**Background**

Dealers who build our gas grills into masonry islands want a propane side burner next to the grill, for pots and sauces. It is a two-burner hob that drops into a notch in the island and stays outdoors all year. We expect to sell 2,000 a year. We are a small sheet-metal appliance maker, with no press for panel-sized dies, and two people do final assembly.

**Goals**

- At least 3.5 kW per burner on propane at 2.7 kPa, turning down to 40 % or less.
- Room for two 220 mm pans at once; a 20 kg pot anywhere on the pan support leaves no permanent bend.
- Stays lit in a 4 m/s breeze.
- Lights without matches or mains power. Brushing against a control must not open the gas.
- The gas controls can be reached from the front with the unit in place. Any battery changes without tools.
- 50 mL boiled over into a burner stays away from hose and wiring.

**Constraints**

- Notch: 292 mm wide, 616 mm front to back, 248 mm deep, open at the front. The island below is hollow and vented.
- Laps the counter by 15 to 25 mm at the sides and back, and hides the notch's open face.
- Nothing stands more than 130 mm ahead of the island's face.
- The grill's drip-tray pull is 25 mm deep, with its top 286 mm below the deck. Our front must continue that line.
- The grill offers 12 V DC on a 5.5 x 2.1 mm plug, to light the controls.
- The supply hose has a 3/8 in flare end. Gas controls must be certified.
- Anything a user can grab, and the hose connection, takes 150 N.
- No more than 18 kg, for one installer.
- Factory cost of 400 dollars or less, with tooling written off over 10,000 units.

# The design

### What the notch and the pans decide

Heights are measured from the deck's top, and distances ahead from its front edge, which lies at the island's face.

Two 220 mm pans side by side need 440 mm. The notch plus the largest lap gives 342 mm. The burners therefore stand one behind the other, 242 mm apart.

| Choice | Taken | Rejected, and why |
|---|---|---|
| Support | Deck edges stand on the counter, housing hangs | Standing on the notch's floor: the mason's level would decide whether the deck touches the counter |
| Controls | On the front | On the deck: they would fit ahead of the pans, but in the path of spills, and the notch's face needs a cover anyway |
| Front | Folded sheet, hung on hooks | Pressed shell: needs a panel-sized die. Welded-on front: the hob must come out to reach a tap |
| Burners | Die cast | Fabricated sheet: two venturis and 40 ports per burner, cut and welded by hand |
| Walls | 1.21 mm sheet | 2.66 mm sheet, as in the handle and valve brackets: 0.46 m² x 1.45 mm x 7.9 kg per m² and mm adds 5 kg and passes 18 kg |

The deck is 330 x 635 mm and laps the counter by 19 mm. The housing is 286 x 606 mm and reaches 246 mm below the counter. Two clinch nuts add 2 mm on its right side, which leaves 1 mm there.

### Pans above, wind around

Six zigzag rods of 9.5 mm carry the pans 35 mm above the burner rings. Take a 200 N pot midway along the grate on only two rods: 100 N x 556 mm / 4 = 13,900 N·mm per rod, and over 84.8 mm³ that is 164 MPa. Cold 304 yields at about 205 MPa. A hot rod has less in hand. A pot centred over an outermost rod puts nearly all its weight on that rod. On end legs alone that is about 328 MPa, which leaves a bend, so each outermost rod has a third leg midway. It halves the span: 200 N x 278 mm / 4 = 13,900 N·mm, again 164 MPa. At 350 °C, the heat reckoned for the burner rings, 304 yields at about 125 MPa, so by these sums a hot rod bends. One leg midway under each inner rod and three under each outermost one would halve the spans and give 82 MPa. These legs aren't in the model yet; with them the grate has to be tested hot. The third legs are welded in last, on a jig plate, so that the grate doesn't rock.

A loose wind guard 44.5 mm high surrounds the grate. The pans stand 19 mm above it, so burnt gas can leave. The tie rods lie level with the guard's lip and cannot hook under it. Two of the six rods stand in closed dimples in the deck, which locate the grate without holes for spills.

### Heat from two jets per burner

Each burner has a 0.50 mm centre jet and a 1.01 mm outer jet, together 1.00 mm². Propane at 2.7 kPa leaves at about 54 m/s, so 1.00 mm² x 54 m/s x 0.85 x 93 MJ/m³ = 4.3 kW.

The jets fire into venturis with 6.5 and 13 mm throats. The flame ports are 1.2 to 1.5 mm wide and 3.5 mm long, to keep the flame from passing back. A channel behind the electrode carries the flame from the centre to the outer crown.

Raised rims round the deck's burner openings keep surface spills out of them. What falls through the wide opening between the two crowns lands in a dish cast into the burner base. It holds an estimated 75 mL and overflows to the left, away from hose and wires.

### Gas that opens only on purpose

The taps are bought, and have to be ordered with a certificate. They must be pushed 3 mm to turn from off, give full flame at 90 degrees and stop at 210. There a 0.36 mm² groove in series with the jets passes about 34 % of full flow.

The push also closes a switch. A 9 V battery then drives a spark module with one 3.7 mm gap at each burner, so no mains supply is needed.

The taps sit in the depth of the front, ahead of the island's face, where they are in reach once the front is off. A welded manifold of 1/2 in pipe feeds them. Its inlet pipe runs back to a 1/2 NPT to 3/8 in flare coupling.

### A front that lifts off

The knob face leans back 30 degrees, so that a standing cook sees the knobs. Two lamps under the nose shine on them. The panel reaches 98 mm ahead of the island and the knobs 116 mm.

The front hangs on two hooks, with two screws just above the handle. Pull the knobs, undo the screws, lift 6 mm, draw forward and up along the spindles, and unplug the lamps.

The false handle continues the grill's line. Behind its skirt the battery drawer pulls straight down, in front of the island.

### Where 150 N goes

- **Handle, pressed down at its front edge:** 150 N x 61.7 mm = 9,250 N·mm at the bracket's lower screws. If only 40 mm of the 2.66 mm plate works at each side, less the holes, that is about 115 MPa. Pressed at one end, nearly all of it falls on one side: about 230 MPa, above yield. The bracket needs thicker plate or a stiffening flange, unless a fuller sum shows that more of its width works.
- **Knob:** the tap plate sees 4,640 N·mm. Through its three holes 39 mm of plate is left, or 46 mm³: 101 MPa. That is for a push straight in. A pull is held only by the spring clip, which lets go for service; the buyer has yet to say whether it may do so below 150 N.
- **Hose:** 150 N x 144 mm / 669 mm³ = 32 MPa in the inlet pipe. Its front end pushes up on the manifold with about 300 N, which the tap stubs and the tap plate must hold.

### Dies only where pieces come in pairs

At 2,000 units a year and 400 dollars a hob, the large sheet pieces get no dies. Burner castings, lids, knobs and bezels run at 4,000 a year each, which pays for small ones.

| Pieces | Material | Process | What it asks of the shape |
|---|---|---|---|
| Deck | 304, 1.52 mm | Turret punch, brake | Low rims and dimples, clear of the folds |
| Walls, guard, handle | 304, 1.21 mm | Laser, brake | Inside radius of one thickness |
| Handle and valve brackets | 304, 2.66 mm | Laser, brake | Straight folds; the handle bracket's two holes near its fold drilled after it |
| Pipe bracket | 304, 1.52 mm | Laser | Flat |
| Front panel, cheeks | 304, 1.21 mm | Laser, brake, TIG, blending | Straight bends, edges that meet corner to corner |
| Grate | 304 rod | Bending, resistance welding; TIG for the third legs | One bend radius, crossings that touch |
| Burner base, bowl | Aluminium A380 | Die casting | Draft, even walls, slots open to the die |
| Burner ring, cap | DC01 steel | Pressing, enamelling | Shallow, round corners |
| Knob, bezel | Zinc | Die casting, chrome plating | Thin drafted shells |
| Manifold, cap, boss, stubs, inlet pipe | 304 pipe, sheet, bar and tube | Cutting, drilling, TIG | Stock sizes; test port tapped after welding |
| Gas tubes | Aluminium 3003-H14 | Bending | Straight ends for the nuts |

Taps, jets, fittings, electrodes, spark module, battery holder, lamps, socket and screws are bought.

### Building from the housing outwards

1. Press the clinch nuts into the loose side walls, then weld the housing and deck.
2. Fit jets, connector and electrode to each base, and screw the bases under the deck.
3. Build the gas train on the bench, mount it on the uprights, tighten the tube nuts and leak test.
4. Fit and wire the spark module, then raise the handle with its battery holder from below.
5. Hang and screw on the front, then fit bezels and knobs.
6. Insert the battery, lay on bowls, lids, guard and grate, and test the flames.

### Check against the brief

| Target | Verdict |
|---|---|
| Notch; lap of 15 to 25 mm | Met: 1 mm or more clear; 19 mm lap |
| Notch hidden, 130 mm ahead | Met: panel 330 mm wide, to 270 mm below the deck, past the notch's end at 267 mm; 116 mm ahead |
| Line of the grill's pull | Met: 25.4 mm deep, top at 285.6 mm |
| 18 kg | Met: about 16 kg |
| Two 220 mm pans | Met: 242 mm between burners |
| 3.5 kW, down to 40 % | To be tested; calculated 4.3 kW and 34 % |
| 20 kg pot | Missed hot by calculation: 164 MPa, on two rods or on an outermost one, against about 125 MPa; needs more legs |
| 4 m/s breeze | To be tested |
| Outdoors all year | Not shown; how rain leaves the dishes has to be worked out, and corrosion of the castings and enamelled steel tested |
| Lighting without matches or mains | To be tested; battery spark |
| No accidental opening | Met: 3 mm push before turning |
| Access from the front, battery without tools | Met: two screws; drawer unsnaps |
| 50 mL boil-over | To be tested; dish estimated at 75 mL |
| 12 V plug, flare hose, certified controls | Met for plug and hose; the taps' certificate is still to be confirmed |
| 150 N on anything grabbed, and on the hose | Missed by calculation: the handle pressed at one end, which needs a stiffer bracket. The buyer must settle a knob's pull; welds, the panel's hooks, a sideways push on a knob and the hose's path through the taps must be calculated, then all tested |
| 400 dollars | Not costed; served by the folded front, small dies only and bought taps. Quotes, assembly time and tooling must be added up, with the self-shutting taps |

There is no flame failure device. If a flame blows out, gas flows until the cook turns it off. That can't stay, as propane sinks into the hollow island: before release each tap must be a type that shuts by itself when a sensor at its burner loses the flame, which costs more and needs more room, both behind the taps and in the burner bases. Until then the need for gas that shuts itself off is missed. Still to be worked out are the deeper taps' place ahead of the pipe bracket and above the battery, and in each burner a spot where the sensor feels the flame at full and at low, with a way for its lead to the tap. The model doesn't have these taps or the room for them yet.

Limits of the hob as drawn:

- There is no floor or drip tray, so a large spill ends up in the island. This stays open: the buyer must say whether more than 50 mL has to be caught, which would take a tray.
- The battery circuit has no fuse. The battery's own resistance, about 2 ohms, limits a short to roughly 9 / 2 = 4.5 A. A fuse in the red lead at the battery has to be added.
- The lamps work only with the grill's supply.

design.py (build123d, millimetres) builds the pieces and their assembly, and ends with product, the parts list, where each made piece names the folder of its shop programs. Its other words: bodies: what moves as one, the first standing still; joins: how the copies of a body hold; joints: a tree, each at 0 in the pose drawn; after: joints that move first; holds_by: the pair that keeps a setting, or hand, or load; flexible: thin and springy; cables: drawn only; order: each copy with the way it comes from, and how far; show: about six seconds of the product at work; stands: false if it is held, hung or bolted down; mounted: what a wall, door or bench holds; carries: the load of its use; yearly: how many are made in a year; spec: the ratings, loads, sizes and flows of such a product. Part 1 of 2:

FILE: design.py
"""Built-in outdoor gas side burner with two double-ring burners, for propane."""
from functools import cache
from math import cos, radians, sin, tan

from build123d import *


# Body. Its pieces share one datum: the middle of the deck's front edge, on its top face.
THIN, THICK, HEAVY = 1.21, 1.52, 2.66  # 18, 16 and 12 gauge sheet, bent to an inside radius of one thickness
WIDTH, LENGTH, DECK_EDGE = 330.2, 635, 19
BODY_W, BODY_L, BODY_H = 286, 606, 265  # enters an island cutout of 11 1/2 x 24 1/4 x 9 3/4 in
UPRIGHT, SEAM = 35, 18  # front flanges, which butt under the deck's front edge; weld flanges
SCREW_X = 130  # line of the screws in the uprights
VALVE_SCREWS, HANDLE_SCREWS = (-120, -170), (-218, -252)
ANCHOR, ANCHOR_X, ANCHOR_Z = 6.6, 110, -235  # holes in the rear wall for two 6 mm screws into the island
M3_CLEAR, M4_CLEAR, M3_CLINCH, M4_CLINCH = 3.4, 4.5, 4.2, 5.4
M4_WIDE = 5.5  # holes that take up the scatter of bends and welds

# Wind guard and grate
GUARD_W, GUARD_L, GUARD_H, GUARD_LIP, GRATE_Y = 317.5, 600, 44.5, 9.5, 313
ROD, ROD_PITCH, RODS, GRATE_H, GRATE_L = 9.525, 57, 6, 63.5, 556
WAVE, WAVE_STEP = 15, 138
ROD_BEND = 12
GUARD_TAB, GUARD_TAB_X, GUARD_SLOT = (7, 6), 151, (10, 3)  # the guard's tabs drop into slots in the deck's overhang, outside the housing
PEG, PEG_SEAT = 1.5, 12.5  # the legs of the second rod from each side stand in closed dimples, where the hot grate can grow
TIE, TIE_L, TIE_Z = 6.35, 295, 44  # a tie rod behind each row of legs, level with the guard's lip, so that it cannot hook under it
ROD_X = [(i - (RODS - 1) / 2) * ROD_PITCH for i in range(RODS)]

# Burners
BURNER_Y = (218, 460)
SKIRT_R, CROWN_R, WELL_R, TOWER_R, CROWN_H = 70, 62, 35.5, 14.5, 27
RING_HOLE, RING_FLOOR, RING_FLAT, RING_DIP, LIP_BEND, LIP_DROP = 70, 73, 91, 5, 3, 2
CAST, PLAY = 2.5, 0.4  # wall of the aluminium castings; play of what is laid on loose
AIR_HOLE, AIR_RIM, VENTURI_HOLE, COLLAR = 62, 65.2, 20, 3  # holes in the deck with raised rims; what runs off the ring lands outside them
FOOT = 1.5  # three feet lift the hot skirt off the deck, and spills run out under it
CHAMBER_Z, MOUTH_Z = 12, -22  # ring chamber's floor, venturi mouths
THROAT, CENTRE_THROAT, JET_R = 13, 6.5, 49  # venturis for 60 % primary air, and how far the outer one stands off centre
PORT_W, PORT_L, PORT_Z, PORTS, TOWER_PORTS = 1.2, 3.5, 21.5, 32, 9  # flame ports, too narrow for a propane flame to pass back
SLIT = 0.3  # the ring seats on the chamber's inner wall; the slit over the crown feeds a holding flame
CARRY_W, CARRY_PORTS = 10, (41, 47.5, 54)  # channel behind the electrode that carries the flame to the crown, open below for air
LIGHT_Z, LIGHT_ANGLE = 20, 16  # sill of the three ports that meet at the spark: one in the tower, one each side of the channel
BASE_R, BASE_Z, DISH, POST_R, JET_Z, INLET_Y = 60, -54, 10, 49, -34, -71  # base under the deck, with a dish for drips
GALLERY_R, GALLERY_WALL, JET_THREAD = (5.5, 4.3), 3, 8  # the gas gallery is cored all the way, and keeps its cast skin; tapped depth for the jets
ALUMINIUM_GATE, ZINC_GATE = (14, 2.5), (6, 1.6)  # width and height of the die castings' gates
SPARK_ANGLE, SPARK_R, SPARK_Z = 60, 24.5, -41  # electrode on a boss above the dish's rim; its wire is bent to set the gap of 3.7
SPARK_SCREW, SPARK_TURN = 15, -108  # its bracket is turned so that a driver reaches the screw through the deck

# Front panel and false drip pan handle
PANEL_H, CHEEK, NOSE, NOSE_SLOPE, LEAN, CHIN_SLOPE = 270, 25.4, 78, 15, 30, 40
KNOB_PITCH, KNOB_Y, KNOB_Z, FACE_UP, FACE_DOWN = 120.6, -70, -172, 94, 62.5
NOSE_R, RECESS_R, CHIN_R = 11.5, 25.4, 16
PANEL_HOLE, BEZEL_SCREWS, LAMP_IN = 30, 42, 20
HOOK_Z, HOOK_H, HOOK_L, HOOK_DROP, HOOK_SLOT = -52, 14, 9, 5, 5.5  # the panel hangs in slots of the uprights
LUG_X, LUG_W, LUG_Z, LUG_END = 123, 30, -278.5, 6  # and two lugs under it are screwed on from the front, over the handle
HANDLE_Z, HANDLE_H, HANDLE_OUT = -285.6, 25.4, 64.5
EAR, SHELF = 11, 44  # metal round a screw in a tab or foot; depth of the flange under the handle
KNOB_D, KNOB_FOOT_D, KNOB_H, KNOB_GAP, KNOB_WALL = 50.8, 54, 39, 7, 2
DIMPLE_R, DIMPLE_DEEP, DIMPLE_AT = 38, 4, 24.5
BEZEL_D, BEZEL_BORE, BEZEL_H, BEZEL_FLOOR = 66, 58, 7, 1.5

# Gas train and electrics
BRACKET_W, BRACKET_H, BRACKET_BACK, FOOT_X = 200, 60, 6.2, 140
TAP_L, TAP_PIPE, TAP_HOUSE, TAP_BACK, TAP_HOLES, TAP_PUSH, TAP_TURN = 56, 18, 26, 35, 35, 3, 210
SPINDLE, SPINDLE_FLAT, SPINDLE_OUT, CLIP_T, CLIP_L, CLIP_SPRING = 8, 6.5, 45, 0.3, 10, 0.1
PIPE, PIPE_WALL, MANIFOLD_L, PIPE_END, COPE = 21.3, 2.8, 160, 120, 5  # 1/2 in schedule 40 pipe
PIPE_MAJOR, PIPE_PITCH, PIPE_THREAD = 21.34, 1.814, 15  # 1/2 NPT, cut to its taper of 1:16
STUB, STUB_WALL, BOSS, BOSS_L = 15, 1.2, 19.05, 12  # tubes that feed the taps; boss for the test plug
TUBE, TUBE_WALL, TUBE_BEND, TUBE_IN, UNION = 7.938, 0.9, 24, 8, 12  # 5/16 in tube in M12x1 compression unions
TUBE_RISE, TUBE_JOG, TUBE_TAIL = (60, 100), 65, 50
EIGHTH, EIGHTH_PITCH, EIGHTH_DRILL = 9.728, 0.907, 8.6  # test port, ISO 7-1 Rp1/8, for a plug with the taper thread R1/8
QUARTER, QUARTER_PITCH, QUARTER_DRILL, QUARTER_L = 13.157, 1.337, 11.5, 11  # burner inlets, ISO 7-1 Rp1/4, for connectors with R1/4
JET, JET_PITCH, CONNECTOR_L = 6, 0.75, 15  # M6x0.75 jets
BATTERY_X, BATTERY_Y, HOLDER_W, HOLDER_D, HOLDER_H, HOLDER_FLANGE, HOLDER_SCREWS = 60, -28, 33, 24, 52, 8, 46
MODULE_Y, MODULE_Z, MODULE_SCREWS, MODULE_FOOT = 50, -150, 70, 3
SOCKET_X, SOCKET_Z, SOCKET_TAB = -96, -85, 36  # the lamps' socket rides on the panel, so that it unplugs for service

UP, DOWN = (Align.CENTER, Align.CENTER, Align.MIN), (Align.CENTER, Align.CENTER, Align.MAX)
FACE = Plane((0, KNOB_Y, KNOB_Z), (1, 0, 0), (0, -cos(radians(LEAN)), sin(radians(LEAN))))  # the knobs' face
RECESS = FACE.origin + FACE.y_dir * FACE_UP
NOSE_FOOT = RECESS + FACE.z_dir * (NOSE + RECESS.Y) / cos(radians(LEAN))
SHELF_Z = HANDLE_Z - THIN - HEAVY  # underside of the handle bracket
SIDES = (-1, 1)
KNOBS = [Plane(FACE.origin + (s * KNOB_PITCH / 2, 0, 0), FACE.y_dir, FACE.z_dir).location for s in SIDES]
TAPS = [knob * Pos(0, 0, -BRACKET_BACK - HEAVY) for knob in KNOBS]
LAMPS = [Plane(NOSE_FOOT - FACE.z_dir * LAMP_IN + (s * KNOB_PITCH / 2, 0, 0), (1, 0, 0), -FACE.y_dir).location for s in SIDES]
RAIL = FACE.from_local_coords((0, -TAP_L / 2 - STUB - PIPE / 2, -BRACKET_BACK - HEAVY - TAP_PIPE))  # the manifold's middle
RAIL_HOLES = [(Pos(x, 0) * Rot(-angle, 0, 0) * Pos(0, 0, PIPE / 2), d) for x, angle, d in ((-KNOB_PITCH / 2, LEAN, 8), (0, 90, 12), (KNOB_PITCH / 2, LEAN, 8))]
PEGS = [(x, GRATE_Y + s * GRATE_L / 2) for x in (ROD_X[1], ROD_X[-2]) for s in SIDES]
GUARD_TABS = [(a * GUARD_TAB_X, GRATE_Y + b * (GUARD_L - THIN) / 2) for a in SIDES for b in SIDES]
POSTS = [Rot(0, 0, angle) * Pos(POST_R, 0) for angle in (90, 210, 330)]
SPARK = Rot(0, 0, SPARK_ANGLE) * Pos(SPARK_R, 0, SPARK_Z) * Rot(0, 0, SPARK_TURN)
JETS = [Pos(0, 0, JET_Z), Pos(0, -JET_R, JET_Z)]
INLET = Pos(0, INLET_Y, BASE_Z) * Rot(90, 0, 0)
TAP_IN, TAP_OUT = [Pos(s * TAP_L / 2, 0, -TAP_PIPE) * Rot(0, s * 90, 0) for s in SIDES]


def upright(x, z):
    """A place on the uprights; its z points to the front."""
    return Pos(x, 0, z) * Rot(90, 0, 0)


def folded(plane, outline, t, flanges, ears=0, relief=0):
    """A plate on a plane, with square flanges {edge of its anticlockwise outline: outside height}.
    Ears lengthen the legs to close corners; a relief shortens the bends."""
    with BuildPart() as part:
        with BuildSketch():
            Polygon(*outline, align=None)
        extrude(amount=t)
        for i, height in flanges.items():
            a, b = Vector(outline[i]), Vector(outline[(i + 1) % len(outline)])
            section = Plane((a + b) / 2, (b - a).cross(Vector(0, 0, 1)), a - b)
            with BuildSketch(section):
                with Locations((0, 2 * t)):
                    Circle(2 * t)
                    Circle(t, mode=Mode.SUBTRACT)
                Rectangle(2 * t, 2 * t, align=Align.MIN, mode=Mode.INTERSECT)
            extrude(amount=(b - a).length / 2 - relief, both=True)
            with BuildSketch(section), Locations((t, 2 * t)):
                Rectangle(t, height - 2 * t, align=Align.MIN)
            extrude(amount=(b - a).length / 2 + ears, both=True)
    return Part([plane.location * part.solid()])


def both_sides(half):
    """An outline from its right half."""
    return [*half, *[(-x, y) for x, y in reversed(half)]]


def turned(*profile):
    """A solid of revolution about z, from its outline of (r, z) or (r, z, fillet)."""
    with BuildPart() as part:
        with BuildSketch(Plane.XZ) as section:
            Polygon(*[corner[:2] for corner in profile], align=None)
            for r, z, radius in (corner for corner in profile if len(corner) == 3):
                fillet(section.vertices().sort_by_distance((r, z))[0], radius)
        revolve(axis=Axis.Z)
    return part.part


def bent(corners, radius, d, wall=0):
    """Rod or tube, bent through the corners."""
    with BuildPart() as part:
        with BuildLine() as path:
            FilletPolyline(*corners, radius=radius)
        with BuildSketch(Plane(corners[0], z_dir=Vector(corners[1]) - Vector(corners[0]))):
            Circle(d / 2)
            if wall:
                Circle(d / 2 - wall, mode=Mode.SUBTRACT)
        sweep(path=path.wire())
    return part.part


def gate_land(r, gate):
    """The small flat on a die casting's rim where its gate is trimmed off."""
    with BuildPart() as land, Locations((0.5 - r, 0)):
        Box(1, *gate, align=UP)
    return land.part


# ---- Body

def make_deck(pierced=True):
    x, front, rear = WIDTH / 2 - 2 * THICK, 2 * THICK, LENGTH - 2 * THICK
    with BuildPart() as deck:
        add(folded(Plane((0, 0, 0), (-1, 0, 0), (0, 0, -1)), both_sides([(x, front), (x, rear)]), THICK, dict.fromkeys(range(4), DECK_EDGE), THICK - 0.1))
        if pierced:
            with Locations(*[(0, y) for y in BURNER_Y]):
                Cone(AIR_RIM / 2 + COLLAR, AIR_RIM / 2, COLLAR, align=UP)
                with Locations((0, 0, -THICK)):
                    Cone(AIR_RIM / 2 + COLLAR, AIR_RIM / 2, COLLAR, align=UP, mode=Mode.SUBTRACT)
                Hole(AIR_HOLE / 2, COLLAR)
                with Locations((0, -JET_R)):
                    Cylinder((VENTURI_HOLE + THICK) / 2, COLLAR, align=UP)
                    Hole(VENTURI_HOLE / 2, COLLAR)
                with Locations(*POSTS):
                    Hole(M4_CLEAR / 2, THICK)
            with Locations(*PEGS):
                with Locations((0, 0, -THICK)):
                    Cone(PEG_SEAT / 2, PEG_SEAT / 2 + PEG, PEG, align=DOWN)
                Cone(PEG_SEAT / 2, PEG_SEAT / 2 + PEG, PEG, align=DOWN, mode=Mode.SUBTRACT)
            with Locations(*GUARD_TABS):
                Box(*GUARD_SLOT, THICK, align=DOWN, mode=Mode.SUBTRACT)
    return deck.part


def make_side_wall(side):
    bend, top, start = 2 * THIN, -THICK - 2 * THIN, 3 * THICK
    outline = [(bend, bend - BODY_H), (BODY_L, bend - BODY_H), (BODY_L, top), (start, top), (start, -DECK_EDGE), (bend, -DECK_EDGE)]
    left = folded(Plane.YZ.offset(-BODY_W / 2), outline, THIN, {0: SEAM, 2: SEAM, 5: UPRIGHT})
    with BuildPart() as wall:
        add(left if side < 0 else left.mirror(Plane.YZ))
        with Locations((side * (SCREW_X - THIN), 0, HOOK_Z)):
            Box(HOOK_SLOT, 4 * THIN, HOOK_H + HOOK_DROP + 2, align=UP, mode=Mode.SUBTRACT)
        with Locations(*[upright(side * SCREW_X, z) for z in VALVE_SCREWS + HANDLE_SCREWS]):
            Hole(M4_CLINCH / 2, 2 * THIN)
        if side > 0:  # for the spark module
            with BuildSketch(Plane.YZ.offset(BODY_W / 2)):
                with Locations((MODULE_Y, MODULE_Z)), GridLocations(0, MODULE_SCREWS, 1, 2):
                    Circle(M4_CLINCH / 2)
            extrude(amount=-THIN, mode=Mode.SUBTRACT)
    return wall.part


def make_rear_wall():
    x = BODY_W / 2 - 3 * THIN
    with BuildPart() as wall:
        add(folded(Plane.XZ.offset(-BODY_L), both_sides([(x, 2 * THIN - BODY_H), (x, -THICK - 2 * THIN)]), THIN, {0: SEAM, 2: SEAM}))
        with Locations(*[Pos(0, BODY_L) * upright(s * ANCHOR_X, ANCHOR_Z) for s in SIDES]):
            Hole(ANCHOR / 2, THIN)
    return wall.part


def make_guard_angle(length):
    """One side of the wind guard, with a mitred lip. Origin: the middle of its top outer edge."""
    lip = both_sides([(length / 2 - 2 * THIN, 2 * THIN), (length / 2 - GUARD_LIP, GUARD_LIP)])
    return folded(Plane((0, 0, 0), (-1, 0, 0), (0, 0, -1)), lip, THIN, {3: GUARD_H}, THIN)


def make_guard_end():
    with BuildPart() as end:
        add(make_guard_angle(GUARD_W))
        with BuildSketch(Plane.XZ) as tabs:
            with Locations(*[(s * GUARD_TAB_X, -GUARD_H) for s in SIDES]):
                Rectangle(*GUARD_TAB, align=(Align.CENTER, Align.MAX))
            chamfer(tabs.vertices().group_by(Axis.Y)[0], 2)
        extrude(amount=-THIN)
    return end.part


def rod_corners(peg=0):
    z, end = GRATE_H - ROD / 2, GRATE_L / 2
    wave = [(WAVE * (-1) ** i, (i - 1.5) * WAVE_STEP, z) for i in range(4)]
    return [(0, -end, -peg), (0, -end, z), *wave, (0, end, z), (0, end, -peg)]


def make_grate_rod(peg=0):
    return bent(rod_corners(peg), ROD_BEND, ROD)


def make_middle_leg():
    """Stands under the middle of an outermost rod, and halves its span."""
    with BuildPart() as leg:
        Cylinder(ROD / 2, GRATE_H - ROD, align=UP)
    return leg.part


def make_tie_rod():
    with BuildPart() as tie:
        Cylinder(TIE / 2, TIE_L, rotation=(0, 90, 0))
    return tie.part


# ---- Front

@cache
def panel_room():
    """The room inside the front panel; panel and cheeks are its skin, and meet corner to corner for welding."""
    chin, x, small = FACE.origin - FACE.y_dir * FACE_DOWN, WIDTH / 2, 2 * THIN
    foot = chin.Y + (PANEL_H + chin.Z) * tan(radians(CHIN_SLOPE))
    profile = [(0, 0), (-NOSE, -NOSE * tan(radians(NOSE_SLOPE))), (-NOSE, NOSE_FOOT.Z), (RECESS.Y, RECESS.Z), (chin.Y, chin.Z), (foot, -PANEL_H), (0, -PANEL_H)]
    with BuildPart() as room:
        with BuildSketch(Plane.YZ) as side:
            Polygon(*profile, align=None)
            for corner, radius in zip(profile, (small, NOSE_R, small, RECESS_R, CHIN_R, small)):
                fillet(side.vertices().sort_by_distance(corner)[0], radius)
            offset(amount=-THIN, kind=Kind.INTERSECTION)
        extrude(amount=x, both=True)
        with BuildSketch() as plan:
            Polygon(*both_sides([(x / 2, -CHEEK - x / 2), (x, -CHEEK), (x, 0)]), align=None)
            fillet(plan.vertices(), small)  # flat sides and 45 degree cheeks run right up to the top facet
            offset(amount=-THIN)
        extrude(amount=-PANEL_H, mode=Mode.INTERSECT)
    return room.part


def make_front_panel():
    back = THICK + HEAVY + 2 * THIN  # where the lugs turn down, to lie on the handle bracket
    lug = folded(Plane((0, 0, THIN - PANEL_H), (-1, 0, 0), (0, 0, -1)), both_sides([(LUG_W / 2, -back - EAR), (LUG_W / 2, -back)]), THIN, {1: THIN - PANEL_H - LUG_Z + LUG_END})
    with BuildPart() as panel:
        for face in panel_room().faces().filter_by(lambda f: abs(f.normal_at().X) < 1e-6):
            thicken(face, THIN)
        with Locations((0, 0, -DECK_EDGE)):  # leaves a flange against the deck and a return below
            Box(WIDTH, 4 * THIN, PANEL_H, align=DOWN, mode=Mode.SUBTRACT)
        with Locations((0, 0, 2 * THIN - PANEL_H)):
            Box(WIDTH, 2 * back, 4 * THIN, align=DOWN, mode=Mode.SUBTRACT)
            Box(2 * LUG_X - LUG_W, 2 * (HANDLE_OUT - SEAM), 4 * THIN, align=DOWN, mode=Mode.SUBTRACT)
        with GridLocations(2 * LUG_X, 0, 2, 1):
            add(lug)
        with Locations(*[upright(s * LUG_X, LUG_Z) for s in SIDES]):
            Hole(M4_WIDE / 2, back)
        with Locations(*KNOBS):
            Hole(PANEL_HOLE / 2, 2 * THIN)
            with GridLocations(0, BEZEL_SCREWS, 1, 2):
                Hole(M3_CLINCH / 2, 2 * THIN)
        with Locations(*LAMPS):
            Hole(4.1, 2 * THIN)
    return panel.part


def make_cheek(side):
    inner = BODY_W / 2
    with BuildPart() as cheek:
        for face in panel_room().faces().filter_by(lambda f: f.normal_at().X > 0.1):
            thicken(face, THIN)
        with BuildSketch(Plane.XZ):  # return flange
            with Locations((inner, THIN - PANEL_H)):
                Rectangle(WIDTH / 2 - 2 * THIN - inner, PANEL_H - DECK_EDGE - 2 * THIN, align=Align.MIN)
            if side < 0:  # tab for the lamps' socket
                with Locations((-SOCKET_X - EAR, SOCKET_Z)):
                    Rectangle(inner + SOCKET_X + EAR, SOCKET_TAB, align=(Align.MIN, Align.CENTER))
                with Locations((-SOCKET_X, SOCKET_Z)):
                    Circle(4.2, mode=Mode.SUBTRACT)
        extrude(amount=THIN)
        neck = [(SCREW_X, 0), (inner, 0), (inner, HOOK_H), (SCREW_X, HOOK_H)]  # hook
        add(folded(Plane((0, -THIN, HOOK_Z + HOOK_H), (1, 0, 0), (0, 1, 0)), neck, THIN, {3: THIN + HOOK_L}))
        with BuildSketch(Plane.YZ.offset(SCREW_X - THIN)), Locations((THIN + PLAY, HOOK_Z)):
            Polygon((0, 0), (0, -2), (2, -HOOK_DROP), (HOOK_L - THIN - PLAY, -HOOK_DROP), (HOOK_L - THIN - PLAY, 0), align=None)
        extrude(amount=-THIN)
    return cheek.part if side > 0 else cheek.part.mirror(Plane.YZ)


def make_handle():
    bend, x = 2 * THIN, WIDTH / 2
    mitre = bend * tan(radians(22.5))
    top = both_sides([(x - HANDLE_OUT + CHEEK - mitre, bend - HANDLE_OUT), (x - bend, mitre - CHEEK), (x - bend, -2 * THICK)])
    with BuildPart() as handle:
        add(folded(Plane((0, 0, HANDLE_Z), (-1, 0, 0), (0, 0, -1)), top, THIN, dict.fromkeys((0, 1, 3, 4, 5), HANDLE_H), 0.4, 1))
        with Locations((0, 0, HANDLE_Z)):  # notches for the bracket's bend and the battery holder
            Box(2 * FOOT_X + 2, 2 * (THICK + 2 * HEAVY), 4 * THIN, mode=Mode.SUBTRACT)
        with Locations((BATTERY_X, 0, HANDLE_Z)):
            Box(HOLDER_SCREWS + 12, HOLDER_D - 2 * BATTERY_Y + 4, 4 * THIN, mode=Mode.SUBTRACT)
    return handle.part


def make_handle_bracket(tapped=True):
    top, waist = HANDLE_SCREWS[0] + EAR, HANDLE_SCREWS[1] - EAR  # two ears, and a dip between them for the inlet pipe
    outline = both_sides([(FOOT_X, SHELF_Z + 2 * HEAVY), (FOOT_X, top), (BRACKET_W / 2, top), (PIPE, waist)])
    with BuildPart() as bracket:
        add(folded(Plane.XZ.offset(THICK), outline, HEAVY, {7: SHELF}))
        with Locations(*[upright(s * SCREW_X, z) for s in SIDES for z in HANDLE_SCREWS]):
            Hole(M4_WIDE / 2, 2 * HEAVY)
        with BuildSketch(Plane.XY.offset(SHELF_Z)), Locations((BATTERY_X, BATTERY_Y)):
            RectangleRounded(HOLDER_W + 0.6, HOLDER_D + 0.6, 1)
            with GridLocations(HOLDER_SCREWS, 0, 2, 1):
                Circle(M3_CLEAR / 2)
        extrude(amount=HEAVY, mode=Mode.SUBTRACT)
        if tapped:  # M4, for the panel's lugs
            with Locations(*[upright(s * LUG_X, LUG_Z) for s in SIDES]):
                Hole(2, 2 * HEAVY)
    return bracket.part

def make_knob():
    """Origin: on the panel. The thumb dimple at +x is the pointer."""
    r, foot, top = KNOB_D / 2, KNOB_FOOT_D / 2, KNOB_H - KNOB_WALL
    tip = SPINDLE_OUT - BRACKET_BACK - HEAVY
    dimple = Pos(DIMPLE_AT, 0, KNOB_H - DIMPLE_DEEP + DIMPLE_R) * Rot(90, 0, 0)
    with BuildPart() as hollow:
        add(turned((0, KNOB_GAP), (foot - KNOB_WALL, KNOB_GAP), (r - KNOB_WALL, top, 1), (7.7, top, 1), (7.2, tip - CLIP_L), (0, tip - CLIP_L)))
        with Locations(dimple):
            Sphere(DIMPLE_R + KNOB_WALL, mode=Mode.SUBTRACT)
    with BuildPart() as knob:
        with Locations((0, 0, KNOB_GAP)):
            Cone(foot, r, KNOB_H - KNOB_GAP, align=UP)
            add(gate_land(foot, ZINC_GATE))
        fillet(knob.edges().group_by(Axis.Z)[-1], 1)
        with Locations(dimple):
            Sphere(DIMPLE_R, mode=Mode.SUBTRACT)
        add(hollow.part, mode=Mode.SUBTRACT)
        with Locations((0, 0, tip)):
            add(clip_seat(), mode=Mode.SUBTRACT)
    return knob.part


def d_section(grow):
    with BuildSketch() as section:
        Circle(SPINDLE / 2 + grow)
        split(bisect_by=Plane.XZ.offset(SPINDLE / 2 - SPINDLE_FLAT - grow))
    return section.sketch


def clip_seat(tight=0):
    """The D-shaped bore in the knob's hub, with its draft, down from z = 0."""
    with BuildPart() as seat:
        for z, grow in ((0, CLIP_T), (-CLIP_L, CLIP_T + 0.15)):
            with BuildSketch(Plane.XY.offset(z)):
                add(d_section(grow + tight))
        loft(ruled=True)
    return seat.part


def make_bezel():
    r, bore = BEZEL_D / 2, BEZEL_BORE / 2
    with BuildPart() as bezel:
        add(turned((PANEL_HOLE / 2, 0), (r, 0), (r - 0.1, 2.5), (bore + 2.2, BEZEL_H), (bore + 0.2, BEZEL_H), (bore, BEZEL_FLOOR, 0.4), (PANEL_HOLE / 2 + 0.1, BEZEL_FLOOR)))
        add(gate_land(r, ZINC_GATE))
        with GridLocations(0, BEZEL_SCREWS, 1, 2):  # under the knob
            Hole(M3_CLEAR / 2, 2 * BEZEL_FLOOR)
    return bezel.part


# ---- Burner. Origin: on its axis, on the deck's top face.

def gallery_core():
    return turned((0, 0), (GALLERY_R[0], 0), (GALLERY_R[1], INLET_Y - 2, 1.5), (0, INLET_Y - 2))


def make_burner_base(machined=True):
    floor, rim, top, screw = BASE_Z - CAST, BASE_Z + DISH, -THICK, SPARK * Pos(SPARK_SCREW, 0)
    port, bore, wide, narrow = QUARTER / 2, QUARTER_DRILL / 2, *[r + GALLERY_WALL for r in GALLERY_R]
    with BuildPart() as base:
        add(turned((0, floor), (BASE_R - 0.2, floor), (BASE_R, BASE_Z), (BASE_R - 0.3, rim), (BASE_R - 2.1, rim), (BASE_R - 2.7, BASE_Z, 0.8), (0, BASE_Z)))  # drip dish
        with Locations((-BASE_R, 0, rim)):  # it overflows to the left, clear of the hose, the tubes and the wires
            Box(8, 12, 3, mode=Mode.SUBTRACT)
        with Locations(INLET):
            add(turned((0, 0), (port + 4, 0), (port + 4, 1 - QUARTER_L), (wide, -QUARTER_L - 1.5), (narrow, INLET_Y - 6, 4), (0, INLET_Y - 6)))
        with Locations(*JETS):
            Cone(5.9, 5.2, JET_Z - BASE_Z, align=DOWN)
            Cone(1.8, 2.4, 13, align=DOWN, mode=Mode.SUBTRACT)  # cored lead
        with Locations((0, 0, BASE_Z)):
            add(gate_land(BASE_R, ALUMINIUM_GATE))
        with Locations(*POSTS):
            add(turned((0, BASE_Z), (7.2, BASE_Z), (4.5, top), (0, top)))
            add(turned((0, floor), (5, floor), (2.6, top - 6.5), (0, top - 6.5)), mode=Mode.SUBTRACT)
        with Locations(screw):
            Cone(4.4, 4, SPARK_Z - BASE_Z, align=DOWN)
            Cone(1.2, 1.55, 8, align=DOWN, mode=Mode.SUBTRACT)  # cored lead
        with Locations(SPARK):
            Cone(7.6, 7.2, SPARK_Z - BASE_Z, align=DOWN)
            add(turned((0, 0), (4, 0), (4.1, -CAST), (4.8, -CAST - 1), (5.4, floor - SPARK_Z), (0, floor - SPARK_Z)), mode=Mode.SUBTRACT)
        with Locations(INLET):
            add(gallery_core(), mode=Mode.SUBTRACT)
        if machined:
            with Locations(INLET):
                add(turned((0, 0), (port, 0), (port, -QUARTER_L), (bore, -QUARTER_L), (bore, -QUARTER_L - 3), (0, -QUARTER_L - 6.5)), mode=Mode.SUBTRACT)
            with Locations(*JETS):
                add(turned((0, 0), (JET / 2, 0), (JET / 2, -JET_THREAD), (2.6, -JET_THREAD), (2.6, BASE_Z - JET_Z), (0, BASE_Z - JET_Z)), mode=Mode.SUBTRACT)
            with Locations(*[post * Pos(0, 0, top) for post in POSTS], screw):
                Cylinder(2, 8.5, align=DOWN, mode=Mode.SUBTRACT)
                Cylinder(1.65, 11, align=DOWN, mode=Mode.SUBTRACT)
    return base.part


def under_ring(r):
    """Height of the ring's conical underside."""
    return CROWN_H - RING_DIP * max(RING_FLAT - 2 * r, 0) / (RING_FLAT - RING_FLOOR)


def notch(width, z, length, draft=0.15):
    """A slot along x, from its sill at z up to the lids, where each side has gone out by the draft."""
    with BuildPart() as slot:
        with BuildSketch(Plane.YZ):
            Polygon(*both_sides([(width / 2, z), (width / 2 + draft, CROWN_H)]), align=None)
        extrude(amount=length / 2, both=True)
    return slot.part


def carry_walls():
    """The rib across the ring chamber in which the carry-over channel lies, with the small ports that feed it."""
    inner, outer = WELL_R + CAST, CROWN_R - 1
    with BuildPart() as rib:
        with BuildSketch(Plane.YZ), Locations((0, CHAMBER_Z)):
            Trapezoid(CARRY_W + 2 * CAST + 2, CROWN_H - CHAMBER_Z, 88, align=(Align.CENTER, Align.MIN))
        extrude(amount=CROWN_R)
        add(turned((inner, 0), (outer, 0), (outer, CROWN_H - SLIT), (RING_FLAT / 2, CROWN_H - SLIT), (inner, under_ring(inner) - SLIT)), mode=Mode.INTERSECT)
        for r in CARRY_PORTS:
            with Locations(Pos(r, 0) * Rot(0, 0, 90)):
                add(notch(PORT_W, under_ring(r) - 2.5, 2 * CARRY_W), mode=Mode.SUBTRACT)
    return rib.part


def spoke():
    """It carries the tower; its step centres the bowl in the deck's collar, and its fin centres the cap."""
    low, hole, fin, root = CHAMBER_Z - CAST, AIR_HOLE / 2 - PLAY, TOWER_R + LIP_BEND - PLAY, TOWER_R - 0.5
    with BuildPart() as rib:
        with BuildSketch(Plane.XZ) as side:
            Polygon((root, COLLAR), (hole - 7, COLLAR), (hole - 6.5, -4), (hole - 2, -4), (hole - 0.2, -1), (hole, COLLAR + 1.5), (WELL_R, COLLAR + 1.5), (WELL_R + 2, low),
                    (fin + 0.5, low), (fin, CROWN_H - PLAY), (root, CROWN_H - PLAY), align=None)
            fillet(side.vertices().sort_by_distance((fin, CROWN_H))[0], LIP_BEND - PLAY)
        extrude(amount=CAST, both=True)
        with BuildSketch(Plane.YZ):
            Polygon(*both_sides([(1.2, -4), (1.7, low), (1.1, CROWN_H)]), align=None)
        extrude(amount=CROWN_R, mode=Mode.INTERSECT)
    return rib.part


def make_burner_bowl():
    low, crown, well, wall = CHAMBER_Z - CAST, CROWN_H - SLIT, WELL_R + 1, WELL_R + 3.3
    throat, centre = THROAT / 2, CENTRE_THROAT / 2
    with BuildPart() as bowl:
        add(turned((SKIRT_R, FOOT), (SKIRT_R - 0.2, FOOT + 2.5), (CROWN_R + 0.5, low + 0.5, 2), (CROWN_R, crown), (CROWN_R - PORT_L, crown), (CROWN_R - PORT_L - 0.6, CHAMBER_Z, 1),
                   (wall + 0.6, CHAMBER_Z, 0.6), (wall, under_ring(wall)), (well, under_ring(well)), (WELL_R, low),
                   (CROWN_R - 3, low, 2), (SKIRT_R - 3, FOOT + 1.5, 1), (SKIRT_R - 2.8, FOOT)))
        add(turned((TOWER_R + 0.3, FOOT), (TOWER_R + 0.6, low), (TOWER_R, CROWN_H), (TOWER_R - PORT_L, CROWN_H), (TOWER_R - PORT_L - 0.6, CHAMBER_Z, 1), (centre + 0.8, CHAMBER_Z), (centre, FOOT),
                   (centre + 0.8, MOUTH_Z), (centre + CAST, MOUTH_Z), (centre + 3.7, low, 1), (TOWER_R - 2.4, low, 1), (TOWER_R - 1.8, FOOT)))  # tower with its venturi
        with Locations((0, 0, FOOT)):
            add(gate_land(SKIRT_R, ALUMINIUM_GATE))
            with PolarLocations(SKIRT_R - 1.4, 3, SPARK_ANGLE + 60):  # feet
                Cone(1, 1.2, FOOT, align=DOWN)
        with PolarLocations(0, 3, SPARK_ANGLE + 60):
            add(spoke())
        with Locations((0, -JET_R)):  # outer venturi, which keys the bowl in the deck
            add(turned((0, MOUTH_Z), (throat + CAST - 0.1, MOUTH_Z), (throat + CAST + 0.7, low), (0, low)))
            add(turned((0, MOUTH_Z), (throat + 0.8, MOUTH_Z), (throat, FOOT), (throat + 0.6, CHAMBER_Z), (0, CHAMBER_Z)), mode=Mode.SUBTRACT)
        for r, count in ((CROWN_R, PORTS), (TOWER_R, TOWER_PORTS)):  # flame ports
            with PolarLocations(r - PORT_L / 2, count, SPARK_ANGLE):
                add(notch(PORT_W, PORT_Z, 2 * PORT_L), mode=Mode.SUBTRACT)
        for r, angle in ((TOWER_R - PORT_L / 2, 0), (well, -LIGHT_ANGLE), (well, LIGHT_ANGLE)):  # lighting ports
            with PolarLocations(r, 1, SPARK_ANGLE + angle):
                add(notch(PORT_W, LIGHT_Z, 2 * PORT_L), mode=Mode.SUBTRACT)
        with PolarLocations(0, 1, SPARK_ANGLE):
            add(carry_walls())
        for z, end in ((low, CROWN_R - PORT_L - 1), (CHAMBER_Z, CROWN_R + 2)):  # the channel goes down through the floor, and out through the crown
            with PolarLocations((WELL_R - 2 + end) / 2, 1, SPARK_ANGLE):
                add(notch(CARRY_W, z, end - WELL_R + 2, 0.7), mode=Mode.SUBTRACT)
    return bowl.part


def pressed_lid(inner, r):
    """A pressed cover on a crown of radius r, from the corners of its underside; the lip ends above the ports' mouths."""
    with BuildPart() as lid:
        with BuildSketch(Plane.XZ):
            with BuildLine():
                FilletPolyline(*inner, (r + LIP_BEND, CROWN_H), (r + LIP_BEND, 0), radius=LIP_BEND)
                offset(amount=THICK, side=Side.LEFT)
            make_face()
            with Locations((r, CROWN_H - LIP_DROP)):
                Rectangle(r, CROWN_H, align=(Align.MIN, Align.MAX), mode=Mode.SUBTRACT)
        revolve(axis=Axis.Z)
    return lid.part


def make_burner_ring(pierced=True):
    with BuildPart() as ring:
        add(pressed_lid([(0, CROWN_H - RING_DIP), (RING_FLOOR / 2, CROWN_H - RING_DIP), (RING_FLAT / 2, CROWN_H)], CROWN_R))
        if pierced:
            Hole(RING_HOLE / 2, 2 * CROWN_H)
    return ring.part


def make_burner_cap():
    return pressed_lid([(0, CROWN_H)], TOWER_R)


# ---- Gas train

def make_valve_bracket():
    x, plate = BRACKET_W / 2, FACE.offset(-BRACKET_BACK)
    top, bottom = [plate.from_local_coords((0, s * BRACKET_H / 2, -3 * HEAVY)) for s in (1, -1)]
    high, low = VALVE_SCREWS[0] + EAR, VALVE_SCREWS[1] - EAR
    arm = folded(Plane.YZ.offset(x - HEAVY), [(bottom.Y, bottom.Z), (-2 * HEAVY, low), (-2 * HEAVY, high), (top.Y, top.Z)], HEAVY, {1: FOOT_X - x + HEAVY})
    with BuildPart() as bracket:
        add(folded(plate.reverse(), both_sides([(x - 2 * HEAVY, -BRACKET_H / 2), (x - 2 * HEAVY, BRACKET_H / 2)]), HEAVY, dict.fromkeys((0, 2), 3 * HEAVY)))
        add([arm, arm.mirror(Plane.YZ)])
        with Locations(*TAPS):
            Hole(SPINDLE / 2 + 2, 2 * HEAVY)
            with GridLocations(TAP_HOLES, 0, 2, 1):
                Hole(M4_CLEAR / 2, 2 * HEAVY)
        with Locations(*[upright(s * SCREW_X, z) for s in SIDES for z in VALVE_SCREWS]):
            Hole(M4_WIDE / 2, 2 * HEAVY)
    return bracket.part


def make_pipe_bracket():
    """Takes the spanner's torque and the hose's weight from the inlet pipe into the uprights."""
    with BuildPart() as bracket:
        with BuildSketch(Plane.XZ):
            with Locations((0, sum(HANDLE_SCREWS) / 2)):
                RectangleRounded(2 * FOOT_X, HANDLE_SCREWS[0] - HANDLE_SCREWS[1] + 2 * EAR, 3)
            with Locations(*[(s * SCREW_X, z) for s in SIDES for z in HANDLE_SCREWS]):
                Circle(M4_WIDE / 2, mode=Mode.SUBTRACT)
            with Locations((0, RAIL.Z)):
                Circle(PIPE / 2 + 0.2, mode=Mode.SUBTRACT)
        extrude(amount=THICK)
    return bracket.part


def tube(d, bore, low, high):
    """Straight tube or bar along z."""
    return turned((bore / 2, low), (d / 2, low), (d / 2, high), (bore / 2, high))


def make_manifold():
    with BuildPart() as manifold:
        add(tube(PIPE, PIPE - 2 * PIPE_WALL, -MANIFOLD_L / 2, MANIFOLD_L / 2), rotation=(0, 90, 0))
        for place, d in RAIL_HOLES:
            with Locations(place):
                Hole(d / 2, PIPE / 2)
    return manifold.part


def make_manifold_cap():
    return tube(BOSS, 0, 0, THICK)


def make_test_boss():
    return tube(BOSS, EIGHTH, 0, BOSS_L)


def make_tap_stub():
    """Origin: the mouth of the tap's inlet."""
    return tube(TUBE, TUBE - 2 * STUB_WALL, -TUBE_IN, STUB + PIPE_WALL)


def make_inlet_pipe():
    """Origin: on the manifold's axis, to which its end is coped."""
    with BuildPart() as pipe:
        add(tube(PIPE, PIPE - 2 * PIPE_WALL, COPE, PIPE_END - RAIL.Y))
        Cylinder(PIPE / 2, 2 * PIPE, rotation=(0, 90, 0), mode=Mode.SUBTRACT)
    return pipe.part


def tube_corners(burner):
    """The left tap feeds the front burner; the right tap's tube passes below it to the rear one."""
    start = (TAPS[burner] * TAP_OUT * Pos(0, 0, -TUBE_IN)).position
    end = Vector(0, BURNER_Y[burner] + INLET_Y - CONNECTOR_L + TUBE_IN, BASE_Z)
    knee = start + FACE.y_dir * TUBE_RISE[burner]
    passing = [Vector(knee.X, end.Y - TUBE_TAIL - TUBE_JOG, knee.Z)] * burner
    return [start, knee, *passing, end - (0, TUBE_TAIL, 0), end]


def make_gas_tube(burner):
    return bent(tube_corners(burner), TUBE_BEND, TUBE, TUBE_WALL)


# ---- Bought parts

def hexagon(flats, low, high):
    with BuildPart() as part:
        with BuildSketch(Plane.XY.offset(low)):
            RegularPolygon(flats / 2, 6, major_radius=False)
        extrude(amount=high - low)
    return part.part


def union_seat():
    """The cone and bore that take a sleeve and its tube, from the mouth at z = 0."""
    return turned((0, 0), (5, 0), (4, -2), (4, -TUBE_IN), (0, -TUBE_IN))


def make_tap_body():
    with BuildPart() as body:
        with BuildSketch():
            SlotOverall(TAP_HOLES + 10, 10)
            Circle(TAP_HOUSE / 2 + 0.5)
        extrude(amount=-4)
        Cylinder(TAP_HOUSE / 2, TAP_BACK, align=DOWN)
        with Locations(Pos(0, 0, -TAP_PIPE) * Rot(0, 90, 0)):
            Cylinder(UNION / 2 + 1.5, TAP_L - 18)
            Cylinder(UNION / 2, TAP_L)
            Cylinder(3, TAP_L / 2, align=DOWN, mode=Mode.SUBTRACT)  # gas comes in at the plug's side, and leaves under its end
        add(bent([(TAP_L / 2, 0, -TAP_PIPE), (9.5, 0, -TAP_PIPE), (9.5, 0, -TAP_PIPE - 11), (0, 0, -TAP_PIPE - 11)], 3, 4.4), mode=Mode.SUBTRACT)
        with Locations(TAP_IN, TAP_OUT):
            add(union_seat(), mode=Mode.SUBTRACT)
        with Locations((0, 0, -4)):
            Cylinder(SPINDLE / 2 + 2.05, TAP_PIPE + 2, align=DOWN, mode=Mode.SUBTRACT)
            Cylinder(3, TAP_PIPE + 10, align=DOWN, mode=Mode.SUBTRACT)
        with GridLocations(TAP_HOLES, 0, 2, 1):
            Hole(2, 5)
        Hole(SPINDLE / 2 + 0.1, 5)
    return body.part


def make_tap_plug():
    """Hollow, and drawn shut. Its side hole meets the inlet at 90 degrees; from there a groove that runs out meters the gas down to a third."""
    r = SPINDLE / 2 + 2
    with BuildPart() as plug:
        with Locations((0, 0, -4)):
            Cylinder(r, TAP_PIPE + 2, align=DOWN)
            Hole(SPINDLE / 2 + 0.05, 4 + TAP_PUSH)
        with Locations((0, 0, 3 - TAP_PIPE)):
            Cylinder(2.8, TAP_PIPE, align=DOWN, mode=Mode.SUBTRACT)
        with Locations(Pos(0, 0, -TAP_PIPE) * Rot(90, 0, 0)):
            Cylinder(2.5, r, align=DOWN, mode=Mode.SUBTRACT)
        with BuildSketch(Plane.XY.offset(-TAP_PIPE)):
            Rectangle(2 * r, 4 * r, align=(Align.MIN, Align.CENTER))
            with PolarLocations(1.2, 1, 245):
                Circle(r, mode=Mode.SUBTRACT)
        extrude(amount=0.3, both=True, mode=Mode.SUBTRACT)
    return plug.part


def make_tap_spindle():
    with BuildPart() as spindle:
        with Locations((0, 0, -8)):
            Cylinder(SPINDLE / 2, SPINDLE_OUT + 6 - CLIP_L, align=UP)
        with BuildSketch(Plane.XY.offset(SPINDLE_OUT)):
            add(d_section(0))
        extrude(amount=-CLIP_L - 2)
    return spindle.part


def make_tap_switch():
    with BuildPart() as switch:
        with Locations((0, -TAP_HOUSE / 2 - 3.2, -11)):
            Box(19.8, 6.4, 10.2)
            with Locations((-8, 0, -8), (8, 0, -8)):
                Box(0.5, 2.8, 6)
    return switch.part


def make_knob_clip():
    """Drawn free: it springs against the hub and the spindle."""
    with BuildPart() as clip:
        with Locations((0, 0, SPINDLE_OUT)):
            add(clip_seat(CLIP_SPRING))
        with BuildSketch(Plane.XY.offset(SPINDLE_OUT)):
            add(d_section(-CLIP_SPRING))
            Rectangle(0.6, SPINDLE, align=(Align.CENTER, Align.MAX))  # the slit that lets it spring
        extrude(amount=-CLIP_L, mode=Mode.SUBTRACT)
    return clip.part


def make_sleeve():
    return turned((TUBE / 2, -2), (4, -2), (5, 0), (5, 2), (4, 4), (TUBE / 2, 4))


def make_tube_nut():
    with BuildPart() as nut:
        add(hexagon(14, -7, 6))
        add(turned((0, -7), (UNION / 2, -7), (UNION / 2, 2), (5, 2), (4.1, 3.8), (4.1, 6), (0, 6)), mode=Mode.SUBTRACT)
    return nut.part


def make_connector():
    with BuildPart() as connector:
        add(turned((0, -8.5), (QUARTER / 2, -8.5), (QUARTER / 2, 1), (UNION / 2, 1), (UNION / 2, CONNECTOR_L), (0, CONNECTOR_L)))
        add(hexagon(14, 1, 6))
        Hole(3, CONNECTOR_L)
        with Locations((0, 0, CONNECTOR_L)):
            add(union_seat(), mode=Mode.SUBTRACT)
    return connector.part


def make_inlet_coupling():
    """1/2 NPT socket to 3/8 in SAE flare (5/8-18), from the pipe's end."""
    with BuildPart() as coupling:
        add(hexagon(27, -12, 8))
        add(turned((0, 8), (7.94, 8), (7.94, 20), (6.7, 20), (3.9, 23), (0, 23)))
        add(turned((0, -12), (PIPE / 2, -12), (PIPE / 2, 3), (3.6, 6), (3.6, 23), (0, 23)), mode=Mode.SUBTRACT)
    return coupling.part


def make_test_plug():
    with BuildPart() as plug:
        Cylinder(EIGHTH / 2, 8, align=DOWN)
        add(hexagon(5, -4, 0), mode=Mode.SUBTRACT)
    return plug.part


def make_jet(bore):
    with BuildPart() as jet:
        add(turned((0, -4.5), (JET / 2, -4.5), (JET / 2, 2.5), (2.1, 3.5), (0, 3.5)))
        add(hexagon(7, 0, 2.5))
        add(turned((0, -4.5), (1.5, -4.5), (1.5, 1), (bore / 2, 2), (bore / 2, 3.5), (0, 3.5)), mode=Mode.SUBTRACT)
    return jet.part


def make_electrode_ceramic():
    return turned((1.25, -25), (3.5, -25), (3.5, 1.2), (5, 1.2), (5, 5.2), (3.5, 5.2), (3.5, 50), (1.25, 50))


def make_electrode_wire():
    with BuildPart() as wire:
        add(bent([(0, 0, -25), (0, 0, 60.75), (-6, 0, 60.75)], 3, 2.5), rotation=(0, 0, -SPARK_TURN))  # its tip points at the tower
        with Locations((0, 0, -25)):
            Cylinder(2, 9, align=DOWN)
    return wire.part


def make_tag(pitch, width, t, eye):
    """A flat strip with an M4 hole at +x and an eye at -x: the electrode's bracket, or the ground wire's solder tag."""
    with BuildPart() as tag:
        with BuildSketch():
            SlotCenterToCenter(pitch, width)
            for x, d in ((pitch / 2, 4.3), (-pitch / 2, eye)):
                with Locations((x, 0)):
                    Circle(d / 2, mode=Mode.SUBTRACT)
        extrude(amount=t)
    return tag.part


def make_spark_module():
    """Its base lies on z = 0; tabs for plus, minus and ground at -y, two spark outlets at +y."""
    with BuildPart() as module:
        Box(MODULE_SCREWS + 12, 36, MODULE_FOOT, align=UP)
        Box(54, 36, 26, align=UP)
        with GridLocations(MODULE_SCREWS, 0, 2, 1):
            Hole(M4_CLEAR / 2, MODULE_FOOT)
        with Locations((0, 0, 26)):
            with Locations((-15, -10), (0, -10), (15, -10)):
                Box(2.8, 0.8, 7, align=UP)
            with Locations((-12, 8), (12, 8)):
                Cylinder(4, 10, align=UP)
    return module.part

def make_battery_holder():
    """Its flange lies under z = 0; the drawer goes in from below."""
    with BuildPart() as holder:
        Box(HOLDER_W, HOLDER_D, HOLDER_H, align=UP)
        Box(HOLDER_SCREWS + 10, HOLDER_D + 4, HOLDER_FLANGE, align=DOWN)
        with Locations((0, 0, -HOLDER_FLANGE)):
            Box(HOLDER_W - 3, HOLDER_D - 3, HOLDER_FLANGE + HOLDER_H - 1.5, align=UP, mode=Mode.SUBTRACT)
        with Locations((0, 0, 20)):  # windows for the drawer's catches
            Box(HOLDER_W, 7, 4, align=UP, mode=Mode.SUBTRACT)
        with GridLocations(HOLDER_SCREWS, 0, 2, 1):
            Hole(1.5, HOLDER_FLANGE)
        with Locations((0, 0, HOLDER_H)), GridLocations(12.7, 0, 2, 1):
            Box(2.8, 0.8, 6, align=UP)
    return holder.part


def make_battery_drawer():
    with BuildPart() as drawer:
        with Locations((0, 0, -HOLDER_FLANGE)):
            Box(HOLDER_W - 3.2, HOLDER_D - 3.2, HOLDER_FLANGE + 24, align=UP)
            Box(HOLDER_W, HOLDER_D, 2, align=DOWN)
        with BuildSketch(Plane.XZ):  # catches
            Polygon(*both_sides([(HOLDER_W / 2 - 1.6, 20), (HOLDER_W / 2 - 1.1, 20.5), (HOLDER_W / 2 - 1.6, 23.5)]), align=None)
        extrude(amount=3, both=True)
        with Locations((0, 0, 2)):
            Box(26.9, 17.9, 30, align=UP, mode=Mode.SUBTRACT)
    return drawer.part


def make_battery():
    with BuildPart() as battery:
        Box(26.5, 17.5, 46.2, align=UP)
        fillet(battery.edges().filter_by(Axis.Z), 2.2)
        with GridLocations(12.7, 0, 2, 1):
            Cylinder(2.9, 48.5, align=UP)
    return battery.part


def make_lamp_body():
    with BuildPart() as lamp:
        add(turned((0, -18), (4, -18), (4, 0), (5, 0), (5, 1), (4.5, 1.5), (2.5, 1.5), (2.5, -2), (0, -2)))
        with Locations((-1.6, 0, -18), (1.6, 0, -18)):
            Cylinder(0.65, 5, align=DOWN)
    return lamp.part


def make_lamp_lens():
    return turned((0, -2), (2.5, -2), (2.5, 1.7), (1.5, 2.5), (0, 2.5))


def make_lamp_socket():
    return turned((0, -13), (3.25, -13), (3.25, -8), (4, -8), (4, 0), (5, 0), (5, 2), (2.8, 2), (2.8, -7), (1, -7), (1, 1), (0, 1))


def make_thin_nut(flats, height):
    with BuildPart() as nut:
        add(hexagon(flats, 0, height))
        Hole(4, height)
    return nut.part


def make_screw(d, length):
    head, high = {3: (5.6, 2.4), 4: (8, 3.1)}[d]
    return turned((0, -length), (d / 2, -length), (d / 2, 0), (head / 2, 0), (head / 2, 0.45 * high), (0.3 * head, high), (0, high))


def make_clinch_nut(d):
    shank, body, high = {3: (M3_CLINCH, 6.3, 1.5), 4: (M4_CLINCH, 7.9, 2)}[d]
    return turned((d / 2, -0.9), (shank / 2, -0.9), (shank / 2, 0), (body / 2, 0), (body / 2, high), (d / 2, high))


# ---- Places in the product

HOB = Pos(0, 0, HANDLE_H - HANDLE_Z)  # the body's datum
FLIP = Rot(180, 0, 0)
GRATE = HOB * Pos(0, GRATE_Y)
BURNERS = [HOB * Pos(0, y) for y in BURNER_Y]
STUBS = [HOB * tap * TAP_IN for tap in TAPS]
UNIONS = [HOB * tap * TAP_OUT for tap in TAPS] + [burner * INLET * Pos(0, 0, CONNECTOR_L) for burner in BURNERS] + STUBS
MANIFOLD = HOB * Pos(RAIL)
CAP_END, TEST_END = [MANIFOLD * Rot(0, s * 90, 0) * Pos(0, 0, MANIFOLD_L / 2) for s in SIDES]
HOLDER = HOB * Pos(BATTERY_X, BATTERY_Y, SHELF_Z)
MODULE = HOB * Plane((BODY_W / 2 - THIN, MODULE_Y, MODULE_Z), (0, 0, 1), (-1, 0, 0)).location
SOCKET = HOB * upright(SOCKET_X, SOCKET_Z) * FLIP  # faces the rear, like the gas inlet
COUPLING = HOB * Pos(0, PIPE_END, RAIL.Z) * Rot(-90, 0, 0)
MODULE_FIX = [MODULE * Pos(s * MODULE_SCREWS / 2, 0) for s in SIDES]
BRACKET_FIX = [HOB * upright(s * SCREW_X, z) for z in VALVE_SCREWS + HANDLE_SCREWS for s in SIDES]
BEZEL_FIX = [HOB * knob * Pos(0, s * BEZEL_SCREWS / 2) for knob in KNOBS for s in SIDES]
TAG_T, TAG_L = 0.3, 12.25
GROUND = BRACKET_FIX[1] * Pos(0, 0, HEAVY) * Rot(0, 0, -90) * Pos(-TAG_L, 0)

if __name__ == "__main__":
    guard_side, guard_end, grate_rod, locating_rod = make_guard_angle(GUARD_L), make_guard_end(), make_grate_rod(), make_grate_rod(PEG)
    tie_rod, middle_leg, tap_stub, knob, bezel = make_tie_rod(), make_middle_leg(), make_tap_stub(), make_knob(), make_bezel()
    base, bowl, ring, cap = make_burner_base(), make_burner_bowl(), make_burner_ring(), make_burner_cap()
    tap_body, tap_plug, tap_spindle, tap_switch, clip = make_tap_body(), make_tap_plug(), make_tap_spindle(), make_tap_switch(), make_knob_clip()
    connector, sleeve, tube_nut, centre_jet, outer_jet = make_connector(), make_sleeve(), make_tube_nut(), make_jet(0.5), make_jet(1.01)
    ceramic, spark_wire, spark_bracket = make_electrode_ceramic(), make_electrode_wire(), make_tag(SPARK_SCREW, 12, 1.2, 7.04)
    lamp, lens, lamp_nut = make_lamp_body(), make_lamp_lens(), make_thin_nut(10, 2)
    m4x8, m4x6, m4x5, m3x10, m3x5 = make_screw(4, 8), make_screw(4, 6), make_screw(4, 5), make_screw(3, 10), make_screw(3, 5)
    clinch_m4, clinch_m3 = make_clinch_nut(4), make_clinch_nut(3)
    assembly = Compound(children=[
        HOB * make_deck(),  # Deck-1
        HOB * make_side_wall(-1),  # Left wall-1
        HOB * make_side_wall(1),  # Right wall-1
        HOB * make_rear_wall(),  # Rear wall-1
        *[GRATE * Rot(0, 0, a) * Pos(0, -GUARD_W / 2, GUARD_H) * guard_side for a in (90, 270)],  # Guard side
        *[GRATE * Rot(0, 0, a) * Pos(0, -GUARD_L / 2, GUARD_H) * guard_end for a in (0, 180)],  # Guard end
        *[GRATE * Pos(x, 0) * grate_rod for x in (ROD_X[0], *ROD_X[2:-2], ROD_X[-1])],  # Grate rod
        *[GRATE * Pos(x, 0) * locating_rod for x in (ROD_X[1], ROD_X[-2])],  # Locating rod
        *[GRATE * Pos(0, s * (GRATE_L + ROD + TIE) / 2, TIE_Z) * tie_rod for s in SIDES],  # Tie rod
        *[GRATE * Pos(x, 0) * middle_leg for x in (ROD_X[0], ROD_X[-1])],  # Middle leg
        HOB * make_front_panel(),  # Front panel-1
        HOB * make_cheek(-1),  # Left cheek-1
        HOB * make_cheek(1),  # Right cheek-1
        HOB * make_handle(),  # Handle-1
        HOB * make_handle_bracket(),  # Handle bracket-1
        *[HOB * at * knob for at in KNOBS],  # Knob
        *[HOB * at * bezel for at in KNOBS],  # Bezel
        *[at * base for at in BURNERS],  # Burner base
        *[at * bowl for at in BURNERS],  # Burner bowl
        *[at * ring for at in BURNERS],  # Burner ring
        *[at * cap for at in BURNERS],  # Burner cap
        HOB * make_valve_bracket(),  # Valve bracket-1
        HOB * make_pipe_bracket(),  # Pipe bracket-1
        MANIFOLD * make_manifold(),  # Manifold-1
        CAP_END * make_manifold_cap(),  # Manifold cap-1
        TEST_END * make_test_boss(),  # Test boss-1
        *[at * tap_stub for at in STUBS],  # Tap stub
        MANIFOLD * Rot(-90, 0, 0) * make_inlet_pipe(),  # Inlet pipe-1
        HOB * make_gas_tube(0),  # Front gas tube-1
        HOB * make_gas_tube(1),  # Rear gas tube-1
        *[HOB * at * tap_body for at in TAPS],  # Tap body
        *[HOB * at * tap_plug for at in TAPS],  # Tap plug
        *[HOB * at * tap_spindle for at in TAPS],  # Tap spindle
        *[HOB * at * tap_switch for at in TAPS],  # Tap switch
        *[HOB * at * clip for at in TAPS],  # Knob clip
        *[at * INLET * connector for at in BURNERS],  # Connector
        *[at * sleeve for at in UNIONS],  # Sleeve
        *[at * tube_nut for at in UNIONS],  # Tube nut
        COUPLING * make_inlet_coupling(),  # Inlet coupling-1
        TEST_END * Pos(0, 0, BOSS_L) * make_test_plug(),  # Test plug-1
        *[at * JETS[0] * centre_jet for at in BURNERS],  # Centre jet
        *[at * JETS[1] * outer_jet for at in BURNERS],  # Outer jet
        *[at * SPARK * ceramic for at in BURNERS],  # Electrode ceramic
        *[at * SPARK * spark_wire for at in BURNERS],  # Electrode wire
        *[at * SPARK * Pos(SPARK_SCREW / 2, 0) * spark_bracket for at in BURNERS],  # Electrode bracket
        MODULE * make_spark_module(),  # Spark module-1
        GROUND * Pos(TAG_L / 2, 0) * make_tag(TAG_L, 7, TAG_T, 1.6),  # Ground terminal-1
        HOLDER * make_battery_holder(),  # Battery holder-1
        HOLDER * make_battery_drawer(),  # Battery drawer-1
        HOLDER * Pos(0, 0, 2) * make_battery(),  # Battery-1
        *[HOB * at * lamp for at in LAMPS],  # Lamp
        *[HOB * at * lens for at in LAMPS],  # Lamp lens
